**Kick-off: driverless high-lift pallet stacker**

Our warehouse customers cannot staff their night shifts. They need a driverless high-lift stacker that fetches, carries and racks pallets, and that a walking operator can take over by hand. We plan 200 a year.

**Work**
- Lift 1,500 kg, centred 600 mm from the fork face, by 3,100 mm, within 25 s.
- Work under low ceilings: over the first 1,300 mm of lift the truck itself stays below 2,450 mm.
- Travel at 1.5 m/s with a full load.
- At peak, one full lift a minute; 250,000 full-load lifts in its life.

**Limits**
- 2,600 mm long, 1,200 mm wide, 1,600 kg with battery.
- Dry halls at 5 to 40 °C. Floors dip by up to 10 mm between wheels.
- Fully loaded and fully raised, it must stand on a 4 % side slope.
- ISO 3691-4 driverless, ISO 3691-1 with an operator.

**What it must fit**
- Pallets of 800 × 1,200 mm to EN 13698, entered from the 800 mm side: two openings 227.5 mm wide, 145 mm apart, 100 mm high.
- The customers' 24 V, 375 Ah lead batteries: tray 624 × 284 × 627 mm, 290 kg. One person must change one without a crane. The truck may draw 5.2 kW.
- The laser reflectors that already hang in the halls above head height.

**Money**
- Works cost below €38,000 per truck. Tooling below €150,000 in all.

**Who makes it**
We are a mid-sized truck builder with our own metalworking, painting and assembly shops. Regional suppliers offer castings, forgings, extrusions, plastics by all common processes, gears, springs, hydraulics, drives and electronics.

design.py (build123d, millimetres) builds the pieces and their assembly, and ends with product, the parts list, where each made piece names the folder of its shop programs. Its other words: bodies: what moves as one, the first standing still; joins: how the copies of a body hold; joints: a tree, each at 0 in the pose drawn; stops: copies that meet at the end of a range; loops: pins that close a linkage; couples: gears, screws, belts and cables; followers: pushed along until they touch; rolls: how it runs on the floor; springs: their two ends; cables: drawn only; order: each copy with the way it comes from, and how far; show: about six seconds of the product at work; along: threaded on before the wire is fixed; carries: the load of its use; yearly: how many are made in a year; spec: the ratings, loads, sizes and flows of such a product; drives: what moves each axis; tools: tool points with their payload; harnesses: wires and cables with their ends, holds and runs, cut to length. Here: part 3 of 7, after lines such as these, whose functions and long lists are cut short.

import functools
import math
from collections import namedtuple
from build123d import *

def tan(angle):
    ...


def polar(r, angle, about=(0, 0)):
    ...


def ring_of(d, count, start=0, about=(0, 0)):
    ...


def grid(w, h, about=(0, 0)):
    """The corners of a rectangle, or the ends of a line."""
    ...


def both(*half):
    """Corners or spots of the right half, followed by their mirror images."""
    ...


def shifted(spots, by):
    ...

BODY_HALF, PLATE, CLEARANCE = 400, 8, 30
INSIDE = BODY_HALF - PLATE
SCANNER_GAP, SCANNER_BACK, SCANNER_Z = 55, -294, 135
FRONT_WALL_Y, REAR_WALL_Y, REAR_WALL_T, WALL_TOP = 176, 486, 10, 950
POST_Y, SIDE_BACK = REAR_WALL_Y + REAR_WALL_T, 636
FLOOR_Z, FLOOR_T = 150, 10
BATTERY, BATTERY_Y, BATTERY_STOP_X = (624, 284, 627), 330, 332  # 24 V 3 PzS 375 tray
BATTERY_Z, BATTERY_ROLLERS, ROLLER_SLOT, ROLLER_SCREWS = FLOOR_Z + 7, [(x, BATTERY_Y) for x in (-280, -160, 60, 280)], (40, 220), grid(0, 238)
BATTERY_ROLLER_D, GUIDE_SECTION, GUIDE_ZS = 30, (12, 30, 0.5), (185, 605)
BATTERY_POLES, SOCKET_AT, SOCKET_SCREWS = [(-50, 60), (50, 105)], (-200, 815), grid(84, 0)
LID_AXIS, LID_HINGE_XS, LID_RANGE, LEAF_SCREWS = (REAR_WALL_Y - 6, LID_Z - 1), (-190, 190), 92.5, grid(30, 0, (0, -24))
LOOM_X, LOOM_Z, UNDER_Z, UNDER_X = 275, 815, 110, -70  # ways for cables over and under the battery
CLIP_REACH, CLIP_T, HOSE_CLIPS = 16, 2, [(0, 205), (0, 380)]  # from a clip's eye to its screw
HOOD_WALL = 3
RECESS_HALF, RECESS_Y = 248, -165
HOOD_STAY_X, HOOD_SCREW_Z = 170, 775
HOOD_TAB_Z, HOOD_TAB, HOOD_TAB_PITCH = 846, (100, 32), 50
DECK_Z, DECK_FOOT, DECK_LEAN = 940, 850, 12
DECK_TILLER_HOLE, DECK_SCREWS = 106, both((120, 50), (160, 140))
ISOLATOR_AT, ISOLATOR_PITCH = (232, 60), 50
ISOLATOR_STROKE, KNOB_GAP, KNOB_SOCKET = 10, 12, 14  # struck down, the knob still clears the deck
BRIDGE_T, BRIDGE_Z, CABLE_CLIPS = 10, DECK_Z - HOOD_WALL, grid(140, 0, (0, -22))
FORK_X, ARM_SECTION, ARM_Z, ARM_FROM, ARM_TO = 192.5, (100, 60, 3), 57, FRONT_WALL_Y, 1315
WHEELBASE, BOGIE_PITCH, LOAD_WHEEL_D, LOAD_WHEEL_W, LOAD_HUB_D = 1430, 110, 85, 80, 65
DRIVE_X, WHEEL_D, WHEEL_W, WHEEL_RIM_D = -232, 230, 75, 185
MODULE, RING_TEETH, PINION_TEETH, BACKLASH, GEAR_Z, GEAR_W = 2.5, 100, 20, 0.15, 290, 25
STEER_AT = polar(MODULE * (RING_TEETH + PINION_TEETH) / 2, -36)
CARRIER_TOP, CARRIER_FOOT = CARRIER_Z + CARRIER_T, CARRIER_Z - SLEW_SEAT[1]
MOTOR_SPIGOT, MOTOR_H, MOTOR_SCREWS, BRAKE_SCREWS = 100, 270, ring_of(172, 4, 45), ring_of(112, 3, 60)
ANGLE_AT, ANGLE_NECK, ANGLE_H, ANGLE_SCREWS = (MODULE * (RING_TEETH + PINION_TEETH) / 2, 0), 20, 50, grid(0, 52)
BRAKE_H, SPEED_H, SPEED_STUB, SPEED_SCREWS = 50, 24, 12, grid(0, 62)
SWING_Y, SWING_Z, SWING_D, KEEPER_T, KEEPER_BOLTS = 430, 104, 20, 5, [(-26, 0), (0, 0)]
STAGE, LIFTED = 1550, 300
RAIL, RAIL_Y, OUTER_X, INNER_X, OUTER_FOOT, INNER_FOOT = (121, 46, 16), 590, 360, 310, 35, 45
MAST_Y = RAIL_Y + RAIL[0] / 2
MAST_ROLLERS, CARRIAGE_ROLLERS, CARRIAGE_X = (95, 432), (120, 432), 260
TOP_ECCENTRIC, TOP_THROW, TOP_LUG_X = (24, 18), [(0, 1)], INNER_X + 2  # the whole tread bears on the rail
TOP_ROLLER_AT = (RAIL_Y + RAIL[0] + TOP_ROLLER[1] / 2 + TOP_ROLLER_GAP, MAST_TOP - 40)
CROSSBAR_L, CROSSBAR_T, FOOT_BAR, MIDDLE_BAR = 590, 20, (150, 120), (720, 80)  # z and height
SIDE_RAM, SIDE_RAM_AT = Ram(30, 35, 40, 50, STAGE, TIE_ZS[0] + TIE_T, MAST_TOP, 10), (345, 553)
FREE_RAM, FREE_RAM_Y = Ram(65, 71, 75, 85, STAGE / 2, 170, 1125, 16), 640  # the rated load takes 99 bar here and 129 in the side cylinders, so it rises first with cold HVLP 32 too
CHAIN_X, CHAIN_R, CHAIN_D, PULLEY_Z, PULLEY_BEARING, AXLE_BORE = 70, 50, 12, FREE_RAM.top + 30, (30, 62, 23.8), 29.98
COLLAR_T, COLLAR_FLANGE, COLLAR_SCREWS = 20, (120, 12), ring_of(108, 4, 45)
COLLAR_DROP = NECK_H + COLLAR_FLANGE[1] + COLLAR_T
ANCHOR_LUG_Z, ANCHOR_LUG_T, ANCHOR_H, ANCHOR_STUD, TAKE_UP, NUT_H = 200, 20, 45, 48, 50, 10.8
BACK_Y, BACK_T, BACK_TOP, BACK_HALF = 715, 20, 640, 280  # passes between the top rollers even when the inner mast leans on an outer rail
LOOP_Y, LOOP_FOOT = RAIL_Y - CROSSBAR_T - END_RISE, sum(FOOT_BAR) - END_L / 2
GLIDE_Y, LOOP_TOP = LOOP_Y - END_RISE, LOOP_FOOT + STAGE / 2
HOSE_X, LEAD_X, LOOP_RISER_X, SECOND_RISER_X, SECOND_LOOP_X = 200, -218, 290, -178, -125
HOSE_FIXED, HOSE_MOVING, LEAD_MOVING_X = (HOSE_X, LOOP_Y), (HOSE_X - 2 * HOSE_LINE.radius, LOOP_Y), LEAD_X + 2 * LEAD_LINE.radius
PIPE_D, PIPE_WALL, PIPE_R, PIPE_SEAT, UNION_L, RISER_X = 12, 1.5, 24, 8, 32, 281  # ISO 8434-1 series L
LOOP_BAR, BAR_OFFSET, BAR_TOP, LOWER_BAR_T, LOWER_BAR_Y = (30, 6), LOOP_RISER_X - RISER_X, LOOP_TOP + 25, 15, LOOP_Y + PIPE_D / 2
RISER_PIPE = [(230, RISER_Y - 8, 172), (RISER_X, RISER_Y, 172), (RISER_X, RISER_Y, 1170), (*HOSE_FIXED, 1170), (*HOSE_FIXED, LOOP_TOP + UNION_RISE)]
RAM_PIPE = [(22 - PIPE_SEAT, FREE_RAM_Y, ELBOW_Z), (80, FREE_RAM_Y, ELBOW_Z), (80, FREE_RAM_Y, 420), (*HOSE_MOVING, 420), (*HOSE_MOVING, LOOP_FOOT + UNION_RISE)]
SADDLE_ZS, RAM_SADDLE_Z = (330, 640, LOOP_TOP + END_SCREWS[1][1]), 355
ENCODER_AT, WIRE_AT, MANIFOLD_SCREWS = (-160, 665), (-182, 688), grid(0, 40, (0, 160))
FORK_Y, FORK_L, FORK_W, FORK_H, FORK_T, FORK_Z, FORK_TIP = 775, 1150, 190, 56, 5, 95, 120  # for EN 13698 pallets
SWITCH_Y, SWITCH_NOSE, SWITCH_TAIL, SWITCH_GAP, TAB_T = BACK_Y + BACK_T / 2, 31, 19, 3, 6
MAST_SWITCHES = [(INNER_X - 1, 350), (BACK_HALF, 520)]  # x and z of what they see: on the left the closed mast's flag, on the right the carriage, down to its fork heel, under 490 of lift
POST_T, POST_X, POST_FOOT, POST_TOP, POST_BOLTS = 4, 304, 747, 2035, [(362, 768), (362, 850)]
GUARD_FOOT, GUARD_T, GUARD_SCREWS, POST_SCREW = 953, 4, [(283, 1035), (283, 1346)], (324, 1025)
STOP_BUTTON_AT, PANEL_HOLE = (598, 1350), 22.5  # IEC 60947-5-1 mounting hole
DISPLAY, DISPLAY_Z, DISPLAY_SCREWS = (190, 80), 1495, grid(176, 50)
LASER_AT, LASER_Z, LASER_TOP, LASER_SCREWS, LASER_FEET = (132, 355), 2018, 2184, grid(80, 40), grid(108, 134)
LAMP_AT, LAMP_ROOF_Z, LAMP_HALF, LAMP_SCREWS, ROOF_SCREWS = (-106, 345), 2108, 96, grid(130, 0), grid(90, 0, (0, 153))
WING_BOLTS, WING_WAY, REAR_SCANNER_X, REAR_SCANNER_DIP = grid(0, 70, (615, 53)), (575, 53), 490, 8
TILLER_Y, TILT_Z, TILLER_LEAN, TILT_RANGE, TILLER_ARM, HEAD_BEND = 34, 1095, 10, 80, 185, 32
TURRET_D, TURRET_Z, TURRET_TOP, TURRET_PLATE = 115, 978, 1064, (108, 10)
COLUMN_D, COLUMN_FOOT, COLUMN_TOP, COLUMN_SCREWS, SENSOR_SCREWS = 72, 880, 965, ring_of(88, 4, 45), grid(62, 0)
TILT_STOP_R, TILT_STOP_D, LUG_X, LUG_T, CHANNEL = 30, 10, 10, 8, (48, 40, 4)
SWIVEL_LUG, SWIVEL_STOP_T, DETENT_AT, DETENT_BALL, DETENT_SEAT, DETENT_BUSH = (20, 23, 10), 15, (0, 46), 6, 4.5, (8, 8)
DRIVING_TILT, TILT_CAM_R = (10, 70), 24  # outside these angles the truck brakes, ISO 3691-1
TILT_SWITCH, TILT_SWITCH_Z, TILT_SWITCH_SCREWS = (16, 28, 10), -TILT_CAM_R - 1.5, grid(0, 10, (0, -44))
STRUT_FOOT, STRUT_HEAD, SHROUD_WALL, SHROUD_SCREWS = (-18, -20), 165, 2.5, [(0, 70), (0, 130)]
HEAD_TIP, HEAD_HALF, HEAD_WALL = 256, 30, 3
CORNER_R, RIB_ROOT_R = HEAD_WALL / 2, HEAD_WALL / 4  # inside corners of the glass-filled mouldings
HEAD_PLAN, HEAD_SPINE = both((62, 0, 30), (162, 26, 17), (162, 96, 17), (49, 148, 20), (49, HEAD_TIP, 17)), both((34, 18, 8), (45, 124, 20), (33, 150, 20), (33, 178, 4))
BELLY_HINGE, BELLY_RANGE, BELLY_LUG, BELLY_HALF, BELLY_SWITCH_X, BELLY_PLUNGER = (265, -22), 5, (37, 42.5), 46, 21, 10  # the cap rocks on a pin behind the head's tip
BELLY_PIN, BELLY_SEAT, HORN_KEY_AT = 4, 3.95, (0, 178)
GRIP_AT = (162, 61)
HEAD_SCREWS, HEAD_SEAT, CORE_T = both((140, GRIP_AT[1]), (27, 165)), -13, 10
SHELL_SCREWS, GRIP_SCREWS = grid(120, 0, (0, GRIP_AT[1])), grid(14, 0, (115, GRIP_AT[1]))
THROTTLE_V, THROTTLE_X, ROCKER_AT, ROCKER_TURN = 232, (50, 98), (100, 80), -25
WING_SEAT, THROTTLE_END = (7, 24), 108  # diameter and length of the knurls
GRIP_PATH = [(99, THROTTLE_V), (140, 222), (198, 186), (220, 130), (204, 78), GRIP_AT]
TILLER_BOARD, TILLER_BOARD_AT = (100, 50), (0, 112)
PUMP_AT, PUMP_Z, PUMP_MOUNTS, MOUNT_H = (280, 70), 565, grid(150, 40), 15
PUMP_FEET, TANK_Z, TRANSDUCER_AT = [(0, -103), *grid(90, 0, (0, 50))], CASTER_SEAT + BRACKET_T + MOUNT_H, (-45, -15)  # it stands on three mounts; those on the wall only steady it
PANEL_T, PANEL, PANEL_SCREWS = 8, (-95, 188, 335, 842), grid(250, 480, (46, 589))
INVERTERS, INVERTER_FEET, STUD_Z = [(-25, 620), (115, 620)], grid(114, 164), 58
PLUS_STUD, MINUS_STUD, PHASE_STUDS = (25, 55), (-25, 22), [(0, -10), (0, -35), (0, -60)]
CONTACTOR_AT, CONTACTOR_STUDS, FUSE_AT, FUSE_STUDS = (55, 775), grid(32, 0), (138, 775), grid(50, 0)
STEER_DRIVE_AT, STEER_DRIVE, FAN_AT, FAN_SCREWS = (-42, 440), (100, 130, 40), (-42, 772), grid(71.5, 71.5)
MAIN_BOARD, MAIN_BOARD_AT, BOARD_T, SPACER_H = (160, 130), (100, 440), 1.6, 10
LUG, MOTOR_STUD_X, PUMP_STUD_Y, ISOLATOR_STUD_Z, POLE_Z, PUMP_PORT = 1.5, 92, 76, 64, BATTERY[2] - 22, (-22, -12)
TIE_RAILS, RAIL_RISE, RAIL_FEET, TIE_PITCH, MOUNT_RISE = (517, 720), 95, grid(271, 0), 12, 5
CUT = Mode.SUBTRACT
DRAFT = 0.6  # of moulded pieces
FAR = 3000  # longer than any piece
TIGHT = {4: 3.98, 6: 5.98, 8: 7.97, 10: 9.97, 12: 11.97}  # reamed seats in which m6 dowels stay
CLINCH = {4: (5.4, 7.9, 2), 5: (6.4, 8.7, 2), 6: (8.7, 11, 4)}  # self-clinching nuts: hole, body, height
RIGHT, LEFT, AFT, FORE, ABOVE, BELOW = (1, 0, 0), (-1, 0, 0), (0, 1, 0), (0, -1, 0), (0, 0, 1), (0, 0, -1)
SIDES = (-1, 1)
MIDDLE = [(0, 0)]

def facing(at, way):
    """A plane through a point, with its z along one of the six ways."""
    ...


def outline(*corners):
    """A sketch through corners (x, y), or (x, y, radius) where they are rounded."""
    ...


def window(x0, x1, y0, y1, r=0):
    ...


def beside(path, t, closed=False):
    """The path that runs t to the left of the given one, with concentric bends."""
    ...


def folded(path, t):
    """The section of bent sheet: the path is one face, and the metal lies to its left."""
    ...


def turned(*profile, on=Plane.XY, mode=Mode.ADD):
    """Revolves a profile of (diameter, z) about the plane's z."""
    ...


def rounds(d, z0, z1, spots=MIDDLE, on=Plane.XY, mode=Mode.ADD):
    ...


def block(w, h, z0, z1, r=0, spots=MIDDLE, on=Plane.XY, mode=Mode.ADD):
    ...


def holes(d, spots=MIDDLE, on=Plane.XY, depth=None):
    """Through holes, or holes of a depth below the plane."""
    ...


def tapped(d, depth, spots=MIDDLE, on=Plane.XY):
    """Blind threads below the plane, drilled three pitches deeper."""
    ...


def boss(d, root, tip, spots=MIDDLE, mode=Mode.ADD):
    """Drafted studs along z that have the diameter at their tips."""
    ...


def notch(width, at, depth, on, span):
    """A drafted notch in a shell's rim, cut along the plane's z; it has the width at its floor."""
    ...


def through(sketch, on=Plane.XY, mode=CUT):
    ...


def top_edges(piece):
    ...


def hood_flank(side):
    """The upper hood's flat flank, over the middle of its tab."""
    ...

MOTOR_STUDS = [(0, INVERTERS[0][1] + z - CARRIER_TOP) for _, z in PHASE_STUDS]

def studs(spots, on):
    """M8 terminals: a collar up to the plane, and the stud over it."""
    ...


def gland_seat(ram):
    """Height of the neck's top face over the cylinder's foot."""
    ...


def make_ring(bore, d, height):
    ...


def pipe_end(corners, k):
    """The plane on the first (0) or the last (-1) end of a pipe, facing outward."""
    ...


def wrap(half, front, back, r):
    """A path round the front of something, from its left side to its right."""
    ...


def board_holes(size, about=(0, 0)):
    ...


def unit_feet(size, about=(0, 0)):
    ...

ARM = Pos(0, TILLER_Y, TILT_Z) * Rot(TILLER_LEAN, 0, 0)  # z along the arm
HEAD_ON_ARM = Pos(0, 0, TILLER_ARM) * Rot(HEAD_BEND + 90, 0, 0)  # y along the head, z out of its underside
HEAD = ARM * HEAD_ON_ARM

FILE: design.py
STRUT_ENDS = Vector(0, TILLER_Y + STRUT_FOOT[0], TILT_Z + STRUT_FOOT[1]), (ARM * Pos(0, 0, STRUT_HEAD)).position
STRUT = Plane(STRUT_ENDS[1], x_dir=RIGHT, z_dir=STRUT_ENDS[0] - STRUT_ENDS[1])


def make_tiller_column():  # seats for two 6205 bearings
    foot, top, seat = COLUMN_FOOT - BRIDGE_Z, COLUMN_TOP - BRIDGE_Z, 51.98
    with BuildPart() as column:
        turned((53, foot), (COLUMN_D - 2, foot), (COLUMN_D, foot + 1), (COLUMN_D, 0), (104, 0), (104, 10), (COLUMN_D, 10), (COLUMN_D, top), (53, top), (seat, top - 0.5),
               (seat, top - 15), (45, top - 15), (45, foot + 15), (seat, foot + 15), (seat, foot + 0.5))
        holes(6.6, COLUMN_SCREWS)
        tapped(4, 10, SENSOR_SCREWS, facing((0, 0, foot), BELOW))
    return column.part


def make_swivel_stop():
    """Half a ring, whose ends stop the turret's lug at 90 degrees either way."""
    with BuildPart() as stop:
        rounds(112, 0, SWIVEL_STOP_T)
        holes(COLUMN_D + 1)
        split(bisect_by=facing((0, SWIVEL_LUG[0] / 2, 0), AFT))
        holes(6.6, COLUMN_SCREWS[:2])
        holes(10, [DETENT_AT])
    return stop.part


def make_tiller_spindle():  # hollow for the tiller's lead
    foot, plate = COLUMN_FOOT - COLUMN_TOP, TURRET_Z - COLUMN_TOP
    with BuildPart() as spindle:
        turned((13, foot - 30), (19, foot - 30), (20, foot - 29), (20, foot - 11), (23, foot - 11), (25, foot - 10), (25, foot + 1), (22.5, foot + 1), (22.5, foot + 4), (25, foot + 4),
               (25, 0), (32, 0), (32, plate), (24.8, plate), (24.8, plate + TURRET_PLATE[1]), (13, plate + TURRET_PLATE[1]))
    return spindle.part


def make_turret_plate():
    d, t = TURRET_PLATE
    with BuildPart() as plate:
        rounds(d, 0, t)
        holes(25)
        holes(TIGHT[DETENT_BUSH[0]], [DETENT_AT])
        for way in (LEFT, RIGHT):
            tapped(4, 10, on=facing((way[0] * d / 2, 0, t / 2), way))
    return plate.part


def make_tilt_lug():
    """Its two horns stop the arm upright and level."""
    foot = TURRET_Z + TURRET_PLATE[1] - TILT_Z
    pin = TILT_STOP_D / 2
    behind = lambda r: polar(pin, TILLER_LEAN, polar(r, 90 + TILLER_LEAN))
    with BuildPart() as lug:
        extrude(outline((-36, foot), (24, foot), (24, 0, 20), (12, 36, 5), behind(36), behind(22), (-22, 17, 14), (-22, -pin), (-36, -pin)), LUG_T)
        holes(16)
        holes(TIGHT[6], [STRUT_FOOT])
        holes(3, TILT_SWITCH_SCREWS)
        through(window(-7, 7, foot + 8, foot + 50, 6))  # for the tilt switch's lead
    return lug.part


def turret_form(inset):
    height = TURRET_TOP - TURRET_Z - inset
    with BuildPart() as form:
        turned((0, 0), (TURRET_D - 2 * inset, 0), (TURRET_D - 2 * inset - 2 * height * tan(DRAFT), height, 8 - inset), (0, height))
    return form.part


def make_turret_cover(drilled=True):
    with BuildPart() as cover:
        add(turret_form(0))
        add(turret_form(HEAD_WALL), mode=CUT)
        through(window(-LUG_X - LUG_T - 1, LUG_X + LUG_T + 1, -38, 45, 1))
        through(window(-LUG_X - LUG_T - TILT_SWITCH[2] - 4, 0, -TILT_SWITCH[0] / 2 - 1, TILT_SWITCH[0] / 2 + 1, 1))  # for the tilt switch
        if drilled:
            holes(4.5, [(0, TURRET_PLATE[1] / 2)], Plane.YZ)
    return cover.part


def make_tiller_arm():
    w, h, t = CHANNEL
    with BuildPart() as arm:
        extrude(Plane.XY.offset(44) * folded(wrap(w / 2, h / 2, -h / 2, 2 * t)[::-1], t), TILLER_ARM - 26)
        for x in (-w / 2, w / 2 - t):  # the legs run on to the pivot
            extrude(Plane.YZ.offset(x) * outline((-14, -14, 11), (11, -14, 11), (11, 44), (-h / 2, 44)), t)
        with BuildSketch(Plane.YZ.offset(-w / 2)):  # this cam covers the tilt switch in the driving range
            Circle(TILT_CAM_R)
            add(outline((0, 0), *[polar(2 * TILT_CAM_R, -90 - TILLER_LEAN - tilt) for tilt in DRIVING_TILT[::-1]]), mode=Mode.INTERSECT)
        extrude(amount=t)
        holes(TIGHT[12], on=Plane.YZ)
        holes(TIGHT[TILT_STOP_D], [(0, TILT_STOP_R)], Plane.YZ)
        holes(TIGHT[6], [(0, STRUT_HEAD)], Plane.YZ)
        holes(4, SHROUD_SCREWS, Plane.XZ)
    return arm.part


def make_head_tongue():
    half = CHANNEL[0] / 2 - CHANNEL[2] - 0.1
    with BuildPart() as tongue:
        extrude(outline(*both((half, 0), (half, 76, 6))), CORE_T)
    return tongue.part


def make_head_crossbar():
    """Carries both grips, so that the hand's force passes the shells by."""
    with BuildPart() as bar:
        extrude(Pos(0, GRIP_AT[1]) * outline(*both((30, -20), (131, -14, 4), (131, 14, 4), (30, 20))), CORE_T)
        holes(6, SHELL_SCREWS + both(*GRIP_SCREWS))
    return bar.part


def head_form(inset, side):
    """The body inside the back (side -1) or the front half of the tiller head."""
    height = HEAD_HALF - inset
    with BuildPart() as form:
        loft([Plane.XY.offset(side * z) * outline(*beside(HEAD_PLAN, inset + z * tan(DRAFT), closed=True)) for z in (0, height)], ruled=True)
        fillet(form.faces().filter_by(Plane.XY).sort_by(Axis.Z)[side > 0].edges(), 14 - inset)
        if side > 0 and not inset:
            loft([Plane.XY.offset(HEAD_HALF + z) * outline(*beside(HEAD_SPINE, 2 * z, closed=True)) for z in (0, 1)])
        if side < 0 and not inset:
            boss(8.6, -HEAD_HALF, HEAD_SEAT, HEAD_SCREWS, CUT)  # wells of the screws
            for x in (-BELLY_LUG[1], BELLY_LUG[0]):  # lugs of the belly button
                width = BELLY_LUG[1] - BELLY_LUG[0]
                loft([window(x, x + width, 236, 275), Plane.XY.offset(-27.5) * window(x + 0.3, x + width - 0.3, 238, 272)])
                fillet(form.edges(Select.NEW), CORNER_R)
    return form.part


def head_shell(side):
    """One half of the tiller head, with its bosses and the half seats of arm, grips, throttle shaft and belly switch."""
    floor = side * (HEAD_HALF - HEAD_WALL)
    with BuildPart() as shell:
        add(head_form(0, side))
        with BuildPart(mode=CUT) as room:
            add(head_form(HEAD_WALL, side))
            boss(8.2, floor, 0, HEAD_SCREWS, CUT)
            if side < 0:
                boss(13, floor, -10, HEAD_SCREWS, CUT)
                boss(12, floor, -2 * CORE_T, SHELL_SCREWS, CUT)
                boss(6, floor, -20, board_holes(TILLER_BOARD, TILLER_BOARD_AT), CUT)
            roots = room.faces().filter_by(Plane.XY).sort_by(Axis.Z)[-(side > 0)].inner_wires()
            fillet(roots.edges(), CORNER_R)
        notch(20.4, GRIP_AT[1], side * 10, Plane.YZ, (-FAR, FAR))
        notch(CHANNEL[0] + 2, 0, floor, Plane.XZ, (-30, 30))
        holes(8.4, [(THROTTLE_V, 0)], Plane.YZ)
        holes(12.2, on=facing((BELLY_SWITCH_X, HEAD_TIP + 1, 0), AFT), depth=HEAD_WALL + 2)
    return shell.part


def make_head_back(drilled=True):
    with BuildPart() as back:
        add(head_shell(-1))
        holes(2.3, board_holes(TILLER_BOARD, TILLER_BOARD_AT), Plane.XY.offset(-20), 8.5)
        holes(6.6, SHELL_SCREWS)
        holes(4.5, [(0, THROTTLE_V)])
        holes(4.6, HEAD_SCREWS)
        holes(PANEL_HOLE, [HORN_KEY_AT])
        if drilled:
            holes(BELLY_SEAT, [BELLY_HINGE], Plane.YZ)
    return back.part


ROCKERS = [Pos(side * ROCKER_AT[0], ROCKER_AT[1], HEAD_HALF) * Rot(0, 0, side * ROCKER_TURN) for side in SIDES]


def make_head_front():
    with BuildPart() as front:
        add(head_shell(1))
        rounds(3.3, 0, 27, HEAD_SCREWS, mode=CUT)
        holes(PANEL_HOLE, both(ROCKER_AT))
    return front.part

def make_loop_grip(drilled=True):
    with BuildLine() as path:
        Spline(*GRIP_PATH, tangents=[RIGHT, LEFT])
    girths = [34, 32, 31, 31, 31, 31, 31, 32, 34, 37, 41, 46, 52]
    with BuildPart() as grip:
        for k, d in enumerate(girths):
            u = k / (len(girths) - 1)
            with BuildSketch(Plane(path.line @ u, x_dir=(path.line % u).cross(Vector(ABOVE)), z_dir=path.line % u)):
                Circle(d / 2)
        loft()
        block(66, 20, -CORE_T, CORE_T, 0, [(GRIP_AT[0] - 29, GRIP_AT[1])])  # tenon, screwed to the crossbar
        if drilled:
            holes(4.6, HEAD_SCREWS[:1])
            holes(6.6, GRIP_SCREWS)
            holes(WING_SEAT[0] + 0.8, on=facing((*GRIP_PATH[0], 0), LEFT), depth=12)
    return grip.part


def wing_form(inset):
    length = THROTTLE_X[1] - THROTTLE_X[0]
    with BuildPart() as form:
        turned((0, 0), (58 - 2 * inset, 0), (54 - 2 * inset, length / 2), (38 - 1.4 * inset, length - inset, 4 - inset), (0, length - inset))
        if not inset:  # thumb paddles
            loft([window(-2, 2, -42, 42, 1.5), Plane.XY.offset(36) * window(-1.6, 1.6, -32, 32, 1.5)])
            fillet(form.edges(Select.NEW).filter_by(GeomType.BSPLINE), CORNER_R)
    return form.part


def make_throttle_wing(drilled=True):
    length, (d, seat) = THROTTLE_X[1] - THROTTLE_X[0], WING_SEAT
    with BuildPart() as wing:
        add(wing_form(0))
        add(wing_form(HEAD_WALL), mode=CUT)
        boss(13, length - 1, length - seat)
        fillet(wing.edges(Select.NEW), CORNER_R)
        boss(d - 1, length - seat, length, mode=CUT)
        if drilled:
            holes(d - 0.08)
    return wing.part


def make_throttle_shaft():  # its stepped ends are knurled under the wings
    half = [(8, THROTTLE_X[1] - WING_SEAT[1]), (WING_SEAT[0], THROTTLE_X[1] - WING_SEAT[1]), (WING_SEAT[0], THROTTLE_END - 0.5), (WING_SEAT[0] - 1, THROTTLE_END), (0, THROTTLE_END)]
    with BuildPart() as shaft:
        turned(*half, *[(d, -z) for d, z in reversed(half)])
    return shaft.part


def belly_form(inset):
    with BuildPart() as form:
        extrude(Plane.YZ * outline(*beside([(283, -31), (282, 38, 14), (248, 58, 30), (184, 52, 6), (183, -31)], inset)), 50, both=True)
        through(outline(*both((BELLY_HALF + 0.3 - inset, -29), (BELLY_HALF - 0.7 - inset, 60))), Plane.XZ, Mode.INTERSECT)
        cheeks = form.faces().sort_by(Axis.X)
        fillet((cheeks[0].edges() + cheeks[-1].edges()).filter_by_position(Axis.Z, BELLY_HINGE[1], FAR), CORNER_R + HEAD_WALL - inset)
    return form.part


def make_belly_button(drilled=True):
    """A hinged cap over the head's tip: a body that meets it at any tilt rocks it onto its switch. The outer ribs rest on the lugs."""
    with BuildPart() as cap:
        add(belly_form(0))
        with BuildPart(mode=CUT) as room:
            add(belly_form(HEAD_WALL))
            for x, foot in both((BELLY_SWITCH_X, -5), (BELLY_LUG[0] + 0.8, 0)):
                loft([Plane.XY.offset(z) * window(x - 0.8 - grow, x + 0.8 + grow, HEAD_TIP + BELLY_PLUNGER + 0.1 - grow, 290) for z, grow in ((foot, 0), (58, 0.6))], mode=CUT)
                fillet(room.edges(Select.NEW), RIB_ROOT_R)
        through(outline((180, 37.5), (257, 34, 3), (258, -29, 6), (268, -29, 6), (284, -7), (284, 60), (180, 60)), Plane.YZ, Mode.INTERSECT)
        if drilled:
            holes(BELLY_PIN + 0.2, [BELLY_HINGE], Plane.YZ)
    return cap.part


def make_belly_switch():
    """Lies between the two shells; its spring also returns the cap."""
    with BuildPart() as switch:
        turned((0, -18), (15, -18), (15, -HEAD_WALL - 0.2), (12, -HEAD_WALL - 0.2), (12, 0), (16, 0), (16, 2), (6.1, 2), (6.1, -5), (9, -5), (9, -10), (0, -10))
    return switch.part


def make_belly_plunger():
    with BuildPart() as plunger:
        turned((0, -7.5), (8.8, -7.5), (8.8, -5), (6, -5), (6, BELLY_PLUNGER, 2.5), (0, BELLY_PLUNGER))
    return plunger.part


SHROUD_ON_ARM = Pos(0, CHANNEL[1] / 2, 46) * Rot(DRAFT, 0, 0)  # its drafted back lies flat on the arm


def shroud_form(inset):
    with BuildPart() as form:
        loft([Plane.XY.offset(z) * window(inset - half, half - inset, inset - 48 - z * tan(DRAFT), SHROUD_WALL - inset + z * tan(DRAFT), 20 - inset) for z, half in ((0, 42), (160, 54))])
    return form.part


def make_arm_shroud(drilled=True):
    from_arm = lambda place: Plane(SHROUD_ON_ARM.inverse() * place)
    with BuildPart() as shroud:
        add(shroud_form(0))
        add(shroud_form(SHROUD_WALL), mode=CUT)
        split(bisect_by=from_arm(HEAD_ON_ARM * Pos(0, -0.5, 0) * Rot(90, 0, 0)))
        if drilled:
            holes(4.5, SHROUD_SCREWS, from_arm(Plane.XZ.location), 30)
            holes(7, on=from_arm(facing((60, 0, STRUT_HEAD), RIGHT).location), depth=20)  # for the gas spring's pin
    return shroud.part


def make_strut_body():
    with BuildPart() as body:
        rounds(12, -19.8, 19.8, on=Plane.YZ)
        rounds(8, 4, 12)
        rounds(19, 12, 100)
        holes(8.1, on=Plane.XY.offset(100), depth=80)
        holes(6.1, on=Plane.YZ)
    return body.part


def make_strut_rod():
    length = (STRUT_ENDS[0] - STRUT_ENDS[1]).length
    with BuildPart() as rod:
        rounds(8, 70, length - 4)
        rounds(12, -9.8, 9.8, [(0, length)], Plane.YZ)
        holes(6.1, [(0, length)], Plane.YZ)
    return rod.part


def make_swivel_sensor():
    with BuildPart() as sensor:
        turned((42, 0), (COLUMN_D, 0), (COLUMN_D, -28, 3), (22, -28), (22, -25), (36.2, -25), (36.2, -13), (42, -13))
        holes(4.5, SENSOR_SCREWS)
    return sensor.part


def make_detent_plunger():
    with BuildPart() as plunger:
        turned((0, -22), (10, -22), (10, 0), (8, 1.2), (0, 1.2))
        turned((0, -5), (DETENT_BALL + 0.1, -5), (DETENT_BALL + 0.1, 0.5), (DETENT_BALL - 0.4, 1.2), (0, 1.2), mode=CUT)
    return plunger.part


def make_detent_ball():
    with BuildPart() as ball:
        Sphere(DETENT_BALL / 2)
    return ball.part


def make_tilt_switch():
    w, h, t = TILT_SWITCH
    with BuildPart() as switch:
        extrude(window(-w / 2, w / 2, TILT_SWITCH_Z - h, TILT_SWITCH_Z, 1), t)
        holes(3.2, TILT_SWITCH_SCREWS)
    return switch.part


def make_throttle_sensor():
    with BuildPart() as sensor:
        extrude(window(-14, 9, HEAD_WALL - HEAD_HALF, 14, 1), 8, both=True)
        holes(8.4)
        rounds(14.2, -5.1, 5.1, mode=CUT)
        extrude(outline((0, 0), polar(22, -130), polar(22, -50)), 5.1, both=True, mode=CUT)
        holes(4, on=facing((0, HEAD_WALL - HEAD_HALF, 0), FORE), depth=6)
    return sensor.part


def make_throttle_rotor():
    with BuildPart() as rotor:
        rounds(14, -5, 5)
        extrude(outline((0, 0), polar(15, -100), polar(15, -80)), 5, both=True)
        holes(8)
    return rotor.part


def make_isolator_knob():
    with BuildPart() as knob:
        block(78, 44, 0, 21, 12)
        fillet(top_edges(knob), 6)
        holes(11.98, on=facing((0, 0, 0), BELOW), depth=KNOB_SOCKET)
    return knob.part


# ---------------------------------------------------------------- controller plate, bus bars and boards
PLUS_STUDS = [shifted([PLUS_STUD], at)[0] for at in INVERTERS] + shifted(CONTACTOR_STUDS[:1], CONTACTOR_AT)
MINUS_STUDS = [shifted([MINUS_STUD], at)[0] for at in INVERTERS]
LINK_STUDS = shifted(CONTACTOR_STUDS[1:], CONTACTOR_AT) + shifted(FUSE_STUDS[:1], FUSE_AT)
INVERTER_SCREWS = [spot for at in INVERTERS for spot in shifted(INVERTER_FEET, at)]
RAIL_SPOTS = [(sum(PANEL[:2]) / 2, z) for z in TIE_RAILS]
RAIL_SCREWS = [spot for at in RAIL_SPOTS for spot in shifted(RAIL_FEET, at)]
SMALL_FEET = unit_feet(STEER_DRIVE, STEER_DRIVE_AT) + grid(0, 76, CONTACTOR_AT) + grid(0, 52, FUSE_AT)


def make_controller_plate():
    with BuildPart() as plate:
        extrude(window(*PANEL, 6), PANEL_T)
        holes(9, PANEL_SCREWS)
        holes(6, INVERTER_SCREWS)
        holes(4, SMALL_FEET + RAIL_SCREWS + shifted(FAN_SCREWS, FAN_AT))
        holes(3, board_holes(MAIN_BOARD, MAIN_BOARD_AT))
    return plate.part


def make_bus_bar(spots):
    """Copper 20 x 3 along the first two studs, with a branch to a third."""
    (x0, z), (x1, _) = spots[:2]
    with BuildPart() as bar:
        extrude(window(x0 - 11, x1 + 11, z - 10, z + 10, 3), 3)
        for x, top in spots[2:]:
            extrude(window(x - 10, x + 10, z, top + 11, 3), 3)
        holes(9, spots)
    return bar.part


def make_board(size):
    with BuildPart() as board:
        block(*size, 0, BOARD_T)
        holes(3.2, board_holes(size))
    return board.part


# ---------------------------------------------------------------- bought units, by their outsides
def make_battery():
    w, d, h = BATTERY
    with BuildPart() as battery:
        block(w, d, 0, h, 6)
        block(w - 12, d - 12, h - 30, h, mode=CUT)
        rounds(30, h - 30, h - 18, [(x, y) for x in range(-255, 256, 102) for y in (-95, 15)])  # filler caps of the twelve cells
        studs(BATTERY_POLES, Plane.XY.offset(POLE_Z))
        for side in SIDES:  # eyes for the hook that draws it out
            rounds(18, side * w / 2 - 7, side * w / 2 + 7, [(0, h - 19)], Plane.YZ, CUT)
    return battery.part


def make_pole_boot():
    """Grips the pole's collar, and covers stud, nut and the cable's lug."""
    with BuildPart() as boot:
        turned((0, -8), (30, -8), (30, 20, 5), (0, 20))
        extrude(Plane.YZ * outline(*both((13, -8), (13, 18, 8))), -45)
        turned((0, -8), (15.6, -8), (15.6, -2), (25, -2), (25, 17), (0, 17), mode=CUT)
        extrude(Plane.YZ * outline(*both((11, -2), (11, 16, 6))), -45, mode=CUT)
        block(30, 22, -8, 0, 0, [(-30, 0)], mode=CUT)
    return boot.part


def make_battery_socket():
    with BuildPart() as socket:
        block(60, 32, -PLATE - 6, 40, 3)
        block(100, 44, 0, 4, 6)
        holes(6.6, SOCKET_SCREWS)
    return socket.part


def make_roller_cassette():
    """Drops into a slot of the floor; it is open below, so that the bay drains."""
    w, length = (size - 1 for size in ROLLER_SLOT)
    with BuildPart() as cassette:
        block(w + 19, length + 37, 0, 2.5, 6)
        block(w, length, -20, 0, 4)
        block(w - 5, length - 10, -20, 2.5, 2, mode=CUT)
        rounds(12, -length / 2, length / 2, [(0, BATTERY_Z - FLOOR_Z - BATTERY_ROLLER_D / 2)], Plane.XZ)
        holes(5.5, ROLLER_SCREWS)
    return cassette.part


def make_lid_hinge():
    with BuildPart() as hinge:
        extrude(Plane.YZ * window(3, 6, -34, 0), 25, both=True)
        rounds(11, -25, 25, on=Plane.YZ)
        block(20.4, 14, -6, 6, mode=CUT)
        rounds(5, -25, 25, on=Plane.YZ)
        holes(5.5, LEAF_SCREWS, Plane.XZ)
    return hinge.part


def make_lid_leaf():
    with BuildPart() as leaf:
        extrude(Plane.XY.offset(-5) * outline(*both((25, -34, 3), (25, -7), (10, -7), (10, 0))), 4)
        rounds(11, -10, 10, on=Plane.YZ)
        holes(5.1, on=Plane.YZ)
        holes(5, LEAF_SCREWS)
    return leaf.part


PUMP_STUDS = [(0, 75), (0, 100)]


def make_pump_unit():
    back, bottom = FRONT_WALL_Y - MOUNT_H - PUMP_AT[1], TANK_Z - PUMP_Z
    with BuildPart() as pump:
        block(156, 170, bottom, -35, 25)  # tank: 8 L, 6 of them usable; full lift draws 4.8
        fillet(pump.faces().sort_by(Axis.Z)[0].edges(), 12)
        block(36, 60, bottom, bottom + 8, 6, shifted(PUMP_FEET[:1], (0, 15)))
        holes(9, PUMP_FEET[:1], Plane.XY.offset(bottom + 8), 8)
        block(112, 130, -35, 35, 3)  # valve block
        turned((0, 35), (130, 35), (130, 215, 10), (0, 215))  # motor
        rounds(26, -35, -18, [(-50, -70)])  # breather
        block(100, 66, -back, -60, on=Plane.XZ)
        block(176, 66, -back, 8 - back, 6, on=Plane.XZ)
        holes(9, PUMP_MOUNTS, Plane.XZ)
        block(36, 36, 65, 115, 6, [(20, 12)], Plane.XZ)  # coil of the lowering valve
        block(30, 56, 60, 68, 4, [(0, 88)], Plane.XZ)
        studs(PUMP_STUDS, Plane.XZ.offset(PUMP_STUD_Y))
        rounds(20, 65, 79, [PUMP_PORT], Plane.XZ)  # G3/8 pressure port
        rounds(19, -86, -56, [TRANSDUCER_AT], Plane.YZ)  # pressure transducer
    return pump.part


def make_rubber_mount():
    with BuildPart() as mount:
        rounds(30, 0, MOUNT_H)
        rounds(8, -PLATE, 0)
        holes(8, on=Plane.XY.offset(MOUNT_H), depth=10)
    return mount.part


def inverter_sockets(side):
    return [(side * 42, z) for z in (-5, -32, -60)]


def make_inverter(side, outputs):
    with BuildPart() as inverter:
        block(130, 180, 0, 9, 5)
        block(120, 150, 8, STUD_Z - 8, 8)
        studs([PLUS_STUD, MINUS_STUD, *PHASE_STUDS[:outputs]], Plane.XY.offset(STUD_Z))
        block(20, 16, STUD_Z - 8, STUD_Z - 2, 1, inverter_sockets(side))
        holes(6.6, INVERTER_FEET)
    return inverter.part


def make_tie_rail():
    with BuildPart() as bridge:
        extrude(Plane.XZ * folded(both((141, 0), (125, 0, 4), (125, RAIL_RISE - 2, 2))[::-1], 2), 6, both=True)
        holes(4.5, RAIL_FEET)
        block(3.5, 6, RAIL_RISE - 2, RAIL_RISE, 0, [((k + 0.5) * TIE_PITCH, 0) for k in range(-10, 10)], mode=CUT)
    return bridge.part


def make_tie_mount():
    with BuildPart() as saddle:
        block(20, 20, 0, 1.5, 2)
        block(10, 10, 1.5, MOUNT_RISE)
        for w, h in ((10, 5), (5, 10)):
            block(w, h, 1.5, 3.3, mode=CUT)
    return saddle.part


def make_clip(d):  # DIN 3016 P-clip with a rubber lining
    eye = [(0, d / 2 + CLIP_T)]
    with BuildPart() as clip:
        rounds(d + 2 * CLIP_T, -6, 6, eye, Plane.XZ)
        extrude(window(0, CLIP_REACH + 6, -6, 6), CLIP_T)
        holes(d, eye, Plane.XZ)
        holes(5.5, [(CLIP_REACH, 0)])
    return clip.part


def make_stud_unit(w, h, feet, spots):
    """A contactor or a fuse holder."""
    with BuildPart() as unit:
        block(24, feet + 14, 0, 3, 4)
        block(w, h, 0, STUD_Z - 8, 5)
        studs(spots, Plane.XY.offset(STUD_Z))
        holes(4.5, grid(0, feet))
    return unit.part


def make_unit(size, sockets):
    """An electronic unit on a flanged base, with its sockets on the front."""
    w, h, depth = size
    with BuildPart() as unit:
        block(w, h, 0, 3, 4)
        block(w - 24, h, 3, depth, 4)
        block(18, 16, depth, depth + 4, 1, sockets)
        holes(4.5, unit_feet(size))
    return unit.part


def make_fan():
    with BuildPart() as fan:
        block(80, 80, 13, 38, 4)
        rounds(8, 0, 13, FAN_SCREWS)
        holes(76)
        rounds(34, 14, 37)
        for k in range(7):
            block(26, 2, 16, 34, 0, [(27, 0)], Plane.XY.rotated((0, 0, k * 360 / 7 + 10)))
        for z in (13, 36.5):  # finger guards, with 4.5 at most between their rings
            for d in (46, 57, 68):
                add(Pos(0, 0, z) * make_ring(d - 3, d, 1.5))
            block(78, 2, z, z + 1.5)
            block(2, 78, z, z + 1.5)
        holes(4.5, FAN_SCREWS)
    return fan.part


ISOLATOR_STUDS = grid(0, 30)


def make_isolator():
    with BuildPart() as switch:
        block(66, 54, -56, 0, 5)
        holes(12.1, depth=48)
        rounds(18.2, -14 - ISOLATOR_STROKE, -10, mode=CUT)
        studs(ISOLATOR_STUDS, facing((0, 0, -ISOLATOR_STUD_Z), BELOW))
        holes(5, grid(ISOLATOR_PITCH, 0), depth=10)
    return switch.part


def make_isolator_stem():
    with BuildPart() as stem:
        rounds(12, -34, BRIDGE_T + HOOD_WALL + KNOB_GAP + KNOB_SOCKET)
        rounds(18, -14, -10)
    return stem.part


def make_fitting(thread, length, *head):
    """A button, lamp, aerial or sensor that a nut holds in one hole: its head as (diameter, z)."""
    with BuildPart() as fitting:
        turned((0, -length), (thread, -length), (thread, 0), *head, (0, head[-1][1]))
    return fitting.part


def make_key_switch():
    with BuildPart() as switch:
        add(make_fitting(22, 30, (30, 0), (28, 10)))
        extrude(Plane.YZ * window(-11, 11, 8, 34, 6), 1.2, both=True)
    return switch.part


def make_flasher():
    with BuildPart() as lamp:
        block(42, 92, 0, 16, 20)
        fillet(top_edges(lamp), 10)
        rounds(12, -14, 0)
    return lamp.part


def make_rocker_key():
    with BuildPart() as key:
        block(80, 44, 0, 8, 12)
        fillet(top_edges(key), 5)
        with Locations(*[(x, y, 30) for x, y in grid(38, 0)]):  # a dimple for each thumb
            Sphere(24, rotation=(90, 0, 0), mode=CUT)
        rounds(22, -14, 0)
    return key.part


def make_display():
    with BuildPart() as display:
        block(*DISPLAY, 0, 10.5, 6)
        block(DISPLAY[0] - 10, DISPLAY[1] - 10, 9, 10.5, 2, mode=CUT)  # the bezel stands round the keypad
        block(160, 64, -28, 0, 3)
        block(140, 40, 7, 9, 0, [(8, 0)], mode=CUT)
        block(12, 9, 9, 10, 2, [(-78, z) for z in (-27, -13, 1, 15)] + [(x, -27) for x in range(-52, 70, 20)])
        holes(4, DISPLAY_SCREWS, facing((0, 0, 0), BELOW), 7)
    return display.part


def make_display_glass():
    with BuildPart() as glass:
        block(140, 40, 7, 9, 0, [(8, 0)])
    return glass.part


def make_navigation_laser():
    height = LASER_TOP - LASER_Z
    with BuildPart() as laser:
        turned((0, 0), (160, 0), (160, 10), (142, 14), (112, 62, 60), (104, 108), (112, 110), (112, height, 6), (0, height))
        rounds(14, -4, 0, grid(22, 0))
        holes(6, LASER_SCREWS, facing((0, 0, 0), BELOW), 12)
    return laser.part


def make_spot_lamp():
    with BuildPart() as lamp:
        block(150, 30, 0, 4, 6)
        block(30, 24, 4, 50, 4)
        turned((0, -40), (70, -40, 10), (104, 0), (104, 40, 3), (92, 40), (92, 36), (0, 36), on=Plane((0, 0, 92), z_dir=(0, -1, -tan(15))))
        holes(6.6, LAMP_SCREWS)
    return lamp.part


def make_rear_scanner():
    """Hangs head down on its tilting bracket: its plane dips under 200 mm ahead of the load wheels and meets the floor 1.1 m beyond the fork tips."""
    tilted = Plane.XY.offset(3).rotated((-REAR_SCANNER_DIP, 0, 0))
    with BuildPart() as scanner:
        block(84, 24, 0, 3, 4)
        block(50, 44, 0, 10, 4, [(0, -12)])
        block(60, 56, 0, 62, 5, [(0, -14)], tilted)
        turned((0, 14), (56, 14), (48, 42, 4), (0, 42), on=Plane(tilted.location * facing((0, 0, 33), AFT).location))
        holes(4.5, grid(72, 0))
    return scanner.part


def make_height_encoder():
    with BuildPart() as encoder:
        block(60, 90, 0, 4, 5)
        block(56, 58, 4, 66, 6)
        rounds(10, 66, 74, [(WIRE_AT[0] - ENCODER_AT[0], WIRE_AT[1] - ENCODER_AT[1])])
        holes(6.6, grid(0, 76))
    return encoder.part


def make_sensor_box(w, h, depth, feet):
    with BuildPart() as box:
        block(max(feet[0] + 14, 20), max(feet[1] + 14, 20), 0, 4, 4)
        block(w, h, 0, depth, 4)
        holes(5.5, grid(*feet))
    return box.part


def make_grommet(hole, wall):
    with BuildPart() as grommet:
        turned((hole - 6, -2), (hole + 3, -2), (hole + 3, 0), (hole, 0), (hole, wall), (hole + 3, wall), (hole + 3, wall + 2), (hole - 6, wall + 2))
    return grommet.part


# ---------------------------------------------------------------- standard parts
ACROSS_FLATS = {3: 5.5, 5: 8, 8: 13, 10: 16, 12: 18, 16: 24, 20: 30, 22: 27, 25: 34, 30: 41}


def hexagon(across, z0, z1, mode=Mode.ADD):
    extrude(Plane.XY.offset(z0) * outline(*ring_of(across / math.cos(math.pi / 6), 6)), z1 - z0, mode=mode)


@functools.cache
def make_hex_bolt(d, length):  # ISO 4017
    with BuildPart() as bolt:
        rounds(d, -length, 0)
        hexagon(ACROSS_FLATS[d], 0, {8: 5.3, 10: 6.4, 12: 7.5, 16: 10}[d])
    return bolt.part


@functools.cache
def make_cap_screw(d, length):  # ISO 4762
    head, key = {3: (5.5, 2.5), 4: (7, 3), 5: (8.5, 4), 6: (10, 5), 8: (13, 6), 10: (16, 8), 16: (24, 14)}[d]
    with BuildPart() as screw:
        rounds(d, -length, 0)
        rounds(head, 0, d)
        hexagon(key, 0.45 * d, d, CUT)
    return screw.part


@functools.cache
def make_button_screw(d, length):  # ISO 7380
    head, key = {3: (5.7, 2), 4: (7.6, 2.5), 5: (9.5, 3), 6: (10.5, 4), 8: (14, 5)}[d]
    with BuildPart() as screw:
        turned((0, -length), (d, -length), (d, 0), (head, 0), (head, 0.15 * d), (0.55 * head, 0.55 * d), (0, 0.55 * d))
        hexagon(key, 0.2 * d, d, CUT)
    return screw.part


def make_tapping_screw(d, length):  # ISO 7049
    with BuildPart() as screw:
        turned((0, -length), (0.2 * d, -length), (d, 0.8 * d - length), (d, 0), (1.9 * d, 0), (1.9 * d, 0.5 * d), (1.2 * d, 0.8 * d), (0, 0.8 * d))
    return screw.part


def make_set_screw(d, length):  # ISO 4026
    with BuildPart() as screw:
        rounds(d, -length, 0)
        hexagon(d / 2, -0.6 * d, 0, CUT)
    return screw.part


@functools.cache
def make_nut(d, height):
    with BuildPart() as nut:
        hexagon(ACROSS_FLATS[d], 0, height)
        holes(d)
    return nut.part


def make_lock_nut(d):  # ISO 7040
    height, collar, top = {8: (6.8, 12.2, 9.2), 12: (10.8, 16.9, 14.4)}[d]
    with BuildPart() as nut:
        hexagon(ACROSS_FLATS[d], 0, height)
        rounds(collar, height, top)
        holes(d)
    return nut.part


def make_clinch_nut(d):
    shank, body, height = CLINCH[d]
    with BuildPart() as nut:
        turned((d, -0.9), (shank, -0.9), (shank, 0), (body, 0), (body, height), (d, height))
    return nut.part


def make_dowel(d, length):  # ISO 2338
    with BuildPart() as dowel:
        rounds(d, 0, length)
        chamfer(dowel.edges().filter_by(GeomType.CIRCLE), 0.1 * d)
    return dowel.part


def make_board_spacer():
    with BuildPart() as spacer:
        hexagon(ACROSS_FLATS[3], 0, SPACER_H)
        rounds(3, -5, 0)
        holes(3, on=Plane.XY.offset(SPACER_H), depth=7)
    return spacer.part


# ---------------------------------------------------------------- where the copies stand
def on(way, level, spots=MIDDLE):
    """Places with their z along one of the six ways: level is the coordinate along it, spots are the other two."""
    axis = [abs(c) for c in way].index(1)
    return [facing((*spot[:axis], level, *spot[axis:]), way).location for spot in spots]


def outward(x, spots, about=0):
    return on(LEFT, about - x, spots) + on(RIGHT, about + x, spots)


def inward(x, spots, about=0):
    return on(RIGHT, about - x, spots) + on(LEFT, about + x, spots)


def plates(x, t, spots=MIDDLE, about=0):
    """A left and a right plate whose inner faces stand x from the middle."""
    return on(RIGHT, about - x - t, spots) + on(RIGHT, about + x, spots)


def ends(axles, reach):
    return [at * Rot(0, turn, 0) * Pos(0, 0, reach) for at in axles for turn in (180, 0)]


def at_drive(spots):
    return shifted(spots, (DRIVE_X, 0))


HERE, ARMS = [Location()], (-FORK_X, FORK_X)
DRIVE, SWING, BOGIE = at_drive(MIDDLE), [(SWING_Y, SWING_Z)], [(WHEELBASE, LOAD_WHEEL_D / 2)]
SIDE, FREE, TILLER, TILT = both(SIDE_RAM_AT)[::-1], [(0, FREE_RAM_Y)], [(0, TILLER_Y)], [(TILLER_Y, TILT_Z)]
PANEL_Y, FORK_NOSE_Y = FRONT_WALL_Y - PANEL_T, FORK_Y + FORK_L - 10
SCANNER = Pos(0, SCANNER_BACK, SCANNER_Z)
AXLES = [at for x in ARMS for at in on(RIGHT, x, grid(BOGIE_PITCH, 0, BOGIE[0]))]
WHEEL = on(RIGHT, DRIVE_X, [(0, WHEEL_D / 2)])
STEERER, MESH = Pos(DRIVE_X + STEER_AT[0], STEER_AT[1], CARRIER_TOP), Rot(0, 0, 180 / PINION_TEETH)
ANGLE_ENCODER, SPEED_ENCODER = Pos(DRIVE_X + ANGLE_AT[0], ANGLE_AT[1], CARRIER_TOP), Pos(DRIVE_X, 0, CARRIER_TOP + MOTOR_H + BRAKE_H)
STUBS = outward(INNER_X, [(MAST_Y, z) for z in MAST_ROLLERS]) + outward(CARRIAGE_X, [(MAST_Y, z + LIFTED) for z in CARRIAGE_ROLLERS])
TOP_ROLLERS = [at * Rot(0, 0, turn) for at, turn in zip(inward(TOP_LUG_X, [TOP_ROLLER_AT]), (0, 180))]
SWITCHES = [on((-side, 0, 0), side * (x + SWITCH_GAP + SWITCH_NOSE), [(SWITCH_Y, z)])[0] for side, (x, z) in zip(SIDES, MAST_SWITCHES)]
SIDE_NECKS = [Pos(*at, SIDE_RAM.foot + gland_seat(SIDE_RAM)) * Rot(0, 0, -90 * side) for side, at in zip(SIDES, SIDE)]
CROSSHEAD = Pos(0, FREE_RAM_Y, PULLEY_Z + LIFTED / 2)
PULLEYS = [CROSSHEAD * Plane.YZ.location]
FREE_NECK = Pos(0, FREE_RAM_Y, FREE_RAM.foot + gland_seat(FREE_RAM)) * Rot(0, 0, 180)
COLLAR_Z = FREE_NECK.position.Z - COLLAR_DROP
ANCHORS = on(ABOVE, COLLAR_Z + COLLAR_T, grid(2 * CHAIN_X, 0, (0, FREE_RAM_Y - CHAIN_R)))
ANCHOR_LUGS = on(ABOVE, ANCHOR_LUG_Z + LIFTED, grid(2 * CHAIN_X, 0, (0, FREE_RAM_Y + CHAIN_R)))
ADJUSTERS = [at * Pos(0, 0, ANCHOR_LUG_T + TAKE_UP) for at in ANCHOR_LUGS]  # 39 of take-up: 3.6 % of the chain
ANCHOR_SEATS = [at * Pos(0, 0, -COLLAR_T) for at in ANCHORS] + ANCHOR_LUGS
UNIONS = [pipe_end(*end).location for end in ((RISER_PIPE, 0), (RISER_PIPE, -1), (RAM_PIPE, -1))]
WASHER, COVER_SEATS = 1.6, {"Lower hood": on(FORE, RECESS_Y, both((HOOD_STAY_X, HOOD_SCREW_Z))), "Deck": on(ABOVE, DECK_Z, DECK_SCREWS),
                            "Upper hood": [hood_flank(side).location * Pos(x, y) for side in SIDES for x, y in grid(HOOD_TAB_PITCH, 0)]}
THROTTLE = HEAD * facing((0, THROTTLE_V, 0), RIGHT).location
BELLY_SWITCH = HEAD * facing((BELLY_SWITCH_X, HEAD_TIP, 0), AFT).location
DETENT = Pos(DETENT_AT[0], TILLER_Y + DETENT_AT[1], TURRET_Z - math.sqrt(DETENT_BALL ** 2 - DETENT_SEAT ** 2) / 2)

# ---------------------------------------------------------------- plugs of the boards (family, place, nets) and cable-tie mounts (host, face, place)
BUS, DRIVE_BUS, TRUNK, CLEAN = "KEY GND CANH CANL", "KEY ENABLE CANH CANL", "+24V GND KEY SAFE CANH CANL", "+24S GND"
FIELD_BUS = "FIELD_A FIELD_B"  # a safe data pair, over which the safety controller picks each scanner's field
ENCODER_BUS = CLEAN + " MOTION_H MOTION_L"  # CANopen Safety, from the speed and angle encoders to the safety controller

PLUGS = {  # two plugs of a board are alike only where their pins carry like voltages and no stop channel differs
    "Interface board": {
        "steering": ("Nano-Fit", (-69, 25), DRIVE_BUS), "brake": ("Micro-Fit", (-55, 25), "SAFE BRAKE"), "traction": ("Nano-Fit", (-43, 25), DRIVE_BUS),
        "pump": ("Nano-Fit", (-29, 25), DRIVE_BUS), "fan": ("JST XA", (-16, 25), "KEY FAN"), "trunk": ("Mini-Fit", (-4, 25), TRUNK),
        "tiller": ("Micro-Fit", (14, 25), BUS), "swivel": ("JST XA", (25, 25), "+5V GND ANGLE_A ANGLE_B"), "contactor": ("Mini-Fit", (40, 25), "SAFE CONTACTOR TEST_A MIRROR"),
        "supply": ("Mini-Fit", (52, 25), "B+ GND"), "valve": ("JST VH", (63, 25), "SAFE VALVE"),
        "encoder": ("Micro-Fit", (-30, -50), BUS), "forks": ("Micro-Fit", (-58, -50), "KEY GND TIP_L TIP_R LOAD GND"),
        "tilt": ("SL", (-68, 43), "KEY GND TILT_A TILT_B"), "pressure": ("JST XA", (69, -12), "+5V GND PRESSURE"),
        "link": ("JST VH", (56, -30), "ENABLE GND TEST_A MIRROR")},
    "Header board": {
        "trunk": ("Mini-Fit", (-76, 0), TRUNK), "left flasher": ("JST XA", (-64, 38), "KEY FLASH_L"), "radio": ("Micro-Fit", (-51, 38), CLEAN),
        "right flasher": ("JST XA", (73, 10), "KEY FLASH_R"), "computer": ("Micro-Fit", (-32, 38), CLEAN + " CANH CANL"), "beacon": ("JST XA", (37, 38), "KEY BEACON"),
        "spot lamp": ("JST XA", (49, 38), "KEY SPOT"), "laser": ("Micro-Fit", (62, 38), CLEAN), "safety": ("Micro-Fit", (68, 24), CLEAN + " COILS SAFE CANH CANL"),
        "converter": ("JST VH", (66, -6), "FEED GND " + CLEAN), "key switch": ("Mini-Fit", (74, -26), "+24V KEY_IN"), "display": ("Micro-Fit", (30, -36), BUS),
        "horn": ("JST XA", (-65, -36), "KEY HORN"),
        **{name: ("JST XA", (x, -36), f"KEY {name.upper()} KEY GND") for name, x in (("start", -53), ("hold", -37), ("reset", -21), ("mode", 50))}},
    "Tiller board": {
        "bus": ("JST PH", (12, -20), BUS), "left rocker": ("JST PH", (-36, 17), "LIFT GND LOWER"), "right rocker": ("JST PH", (32, 17), "LIFT GND LOWER"),
        "throttle": ("JST XA", (-10, 17), "+5V GND THROTTLE"), "belly": ("JST PH", (14, 17), "BELLY GND BELLY_NC"), "horn key": ("JST PH", (2, 17), "HORN_KEY GND")}}
TRUNK_X, UNDER_FLOOR, POST_TIE_ZS = 316, FLOOR_Z - FLOOR_T, (790, 1020, 1250)
MOUNTS = {
    "Tie mount": [*[("Battery floor-1", BELOW, (x, 260, UNDER_FLOOR)) for x in (-35, -65)], ("Rear wall-1", AFT, (-140, POST_Y, UNDER_Z)),
                  *[("Hood stay-2", AFT, (HOOD_STAY_X, RECESS_Y + HOOD_WALL + 4, z)) for z in (440, 700)], ("Left support arm-1", RIGHT, (ARM_SECTION[0] / 2 - FORK_X, RAIL_Y, ARM_Z)),
                  *[(f"Side plate-{k + 1}", (-side, 0, 0), (side * INSIDE, 572, 540)) for k, side in enumerate(SIDES)]],
    "Post tie mount": [(post, way, (side * x, y, z)) for side, post in zip(SIDES, ("Left post-1", "Right post-1"))
                       for way, x, y, z in [(AFT, TRUNK_X, POST_Y + POST_T, 1280), *[((-side, 0, 0), INSIDE - POST_T, 572, z) for z in POST_TIE_ZS],
                                            *[(AFT, 358, POST_Y + POST_T, z) for z in (1468, 1494)]]],
    "Switch tie mount": [place for k, (side, post) in enumerate(zip(SIDES, ("Left post-1", "Right post-1")))
                         for place in [(f"Side plate-{k + 1}", (-side, 0, 0), (side * INSIDE, 620, MAST_SWITCHES[k][1] + 110)),
                                       *[(post, (-side, 0, 0), (side * (INSIDE - POST_T), 620, z)) for z in POST_TIE_ZS], (post, AFT, (side * 358, POST_Y + POST_T, 1520))]],
    "Turret tie mount": [("Tilt lug-2", LEFT, (LUG_X, TILLER_Y + 13, TURRET_TOP - 14))]}
POST_CLIPS = [Plane((side * (POST_SCREW[0] - CLIP_REACH), POST_Y + POST_T, POST_SCREW[1]), x_dir=(side, 0, 0), z_dir=AFT).location for side in SIDES]
CLIP_BORES = {"Hose clip": 16, "Battery cable clip": 13, "Trunk clip": 8, "Loom clip": 12}
CLIPS = {  # heavy lines are held by screwed clips: y along the line, the screw toward +x
    "Hose clip": on(BELOW, UNDER_FLOOR, HOSE_CLIPS),
    "Battery cable clip": [Plane((*at, BRIDGE_Z - BRIDGE_T), x_dir=FORE, z_dir=BELOW).location for at in CABLE_CLIPS],
    "Trunk clip": POST_CLIPS[:1],
    "Loom clip": POST_CLIPS[1:],
    "Pipe saddle": on(AFT, GLIDE_Y, [(RISER_X, z) for z in SADDLE_ZS]) + on(FORE, LOWER_BAR_Y, [(HOSE_MOVING[0], RAM_SADDLE_Z)])}
CHAIN_ENDS = {  # the fixed and the moving end of each energy chain
    "Hose chain end": on(AFT, GLIDE_Y, [(HOSE_X, LOOP_TOP)]) + on(FORE, RAIL_Y - CROSSBAR_T, [(HOSE_MOVING[0], LOOP_FOOT)]),
    "Lead chain end": on(AFT, GLIDE_Y, [(LEAD_X, LOOP_TOP)]) + on(FORE, RAIL_Y - CROSSBAR_T, [(LEAD_MOVING_X, LOOP_FOOT)])
    + on(AFT, RAIL_Y, [(SECOND_LOOP_X, LOOP_TOP)]) + on(FORE, BACK_Y, [(SECOND_LOOP_X, LOOP_FOOT + LIFTED)])}
TERMINALS = {
    "Motor terminal nut": on(RIGHT, DRIVE_X + MOTOR_STUD_X + LUG, shifted(MOTOR_STUDS, (0, CARRIER_TOP))),
    "Terminal nut": on(FORE, PANEL_Y - STUD_Z - LUG, shifted(PHASE_STUDS, INVERTERS[0]) + shifted(PHASE_STUDS[:2], INVERTERS[1]) + shifted(FUSE_STUDS[1:], FUSE_AT))
    + on(FORE, PANEL_Y - STUD_Z - 3, MINUS_STUDS) + on(FORE, PUMP_AT[1] - PUMP_STUD_Y - LUG, shifted(PUMP_STUDS, (PUMP_AT[0], PUMP_Z))),
    "Isolator terminal nut": on(BELOW, BRIDGE_Z - BRIDGE_T - ISOLATOR_STUD_Z - LUG, shifted(ISOLATOR_STUDS, ISOLATOR_AT)),
    "Pole nut": on(ABOVE, BATTERY_Z + POLE_Z + LUG, shifted(BATTERY_POLES, (0, BATTERY_Y)))}


def plug_ref(board, plug):
    return f"J{list(PLUGS[board]).index(plug) + 1}"


def mounts(piece):
    return [facing(at, way).location for _, way, at in MOUNTS[piece]]


def clip_screws(*pieces):
    return [at * Pos(CLIP_REACH, 0, CLIP_T) for piece in pieces for at in CLIPS[piece]]


AT = {
    "Battery floor": on(ABOVE, FLOOR_Z - FLOOR_T),
    "Front wall": on(FORE, FRONT_WALL_Y + PLATE),
    "Rear wall": on(FORE, POST_Y),
    "Side plate": plates(INSIDE, PLATE),
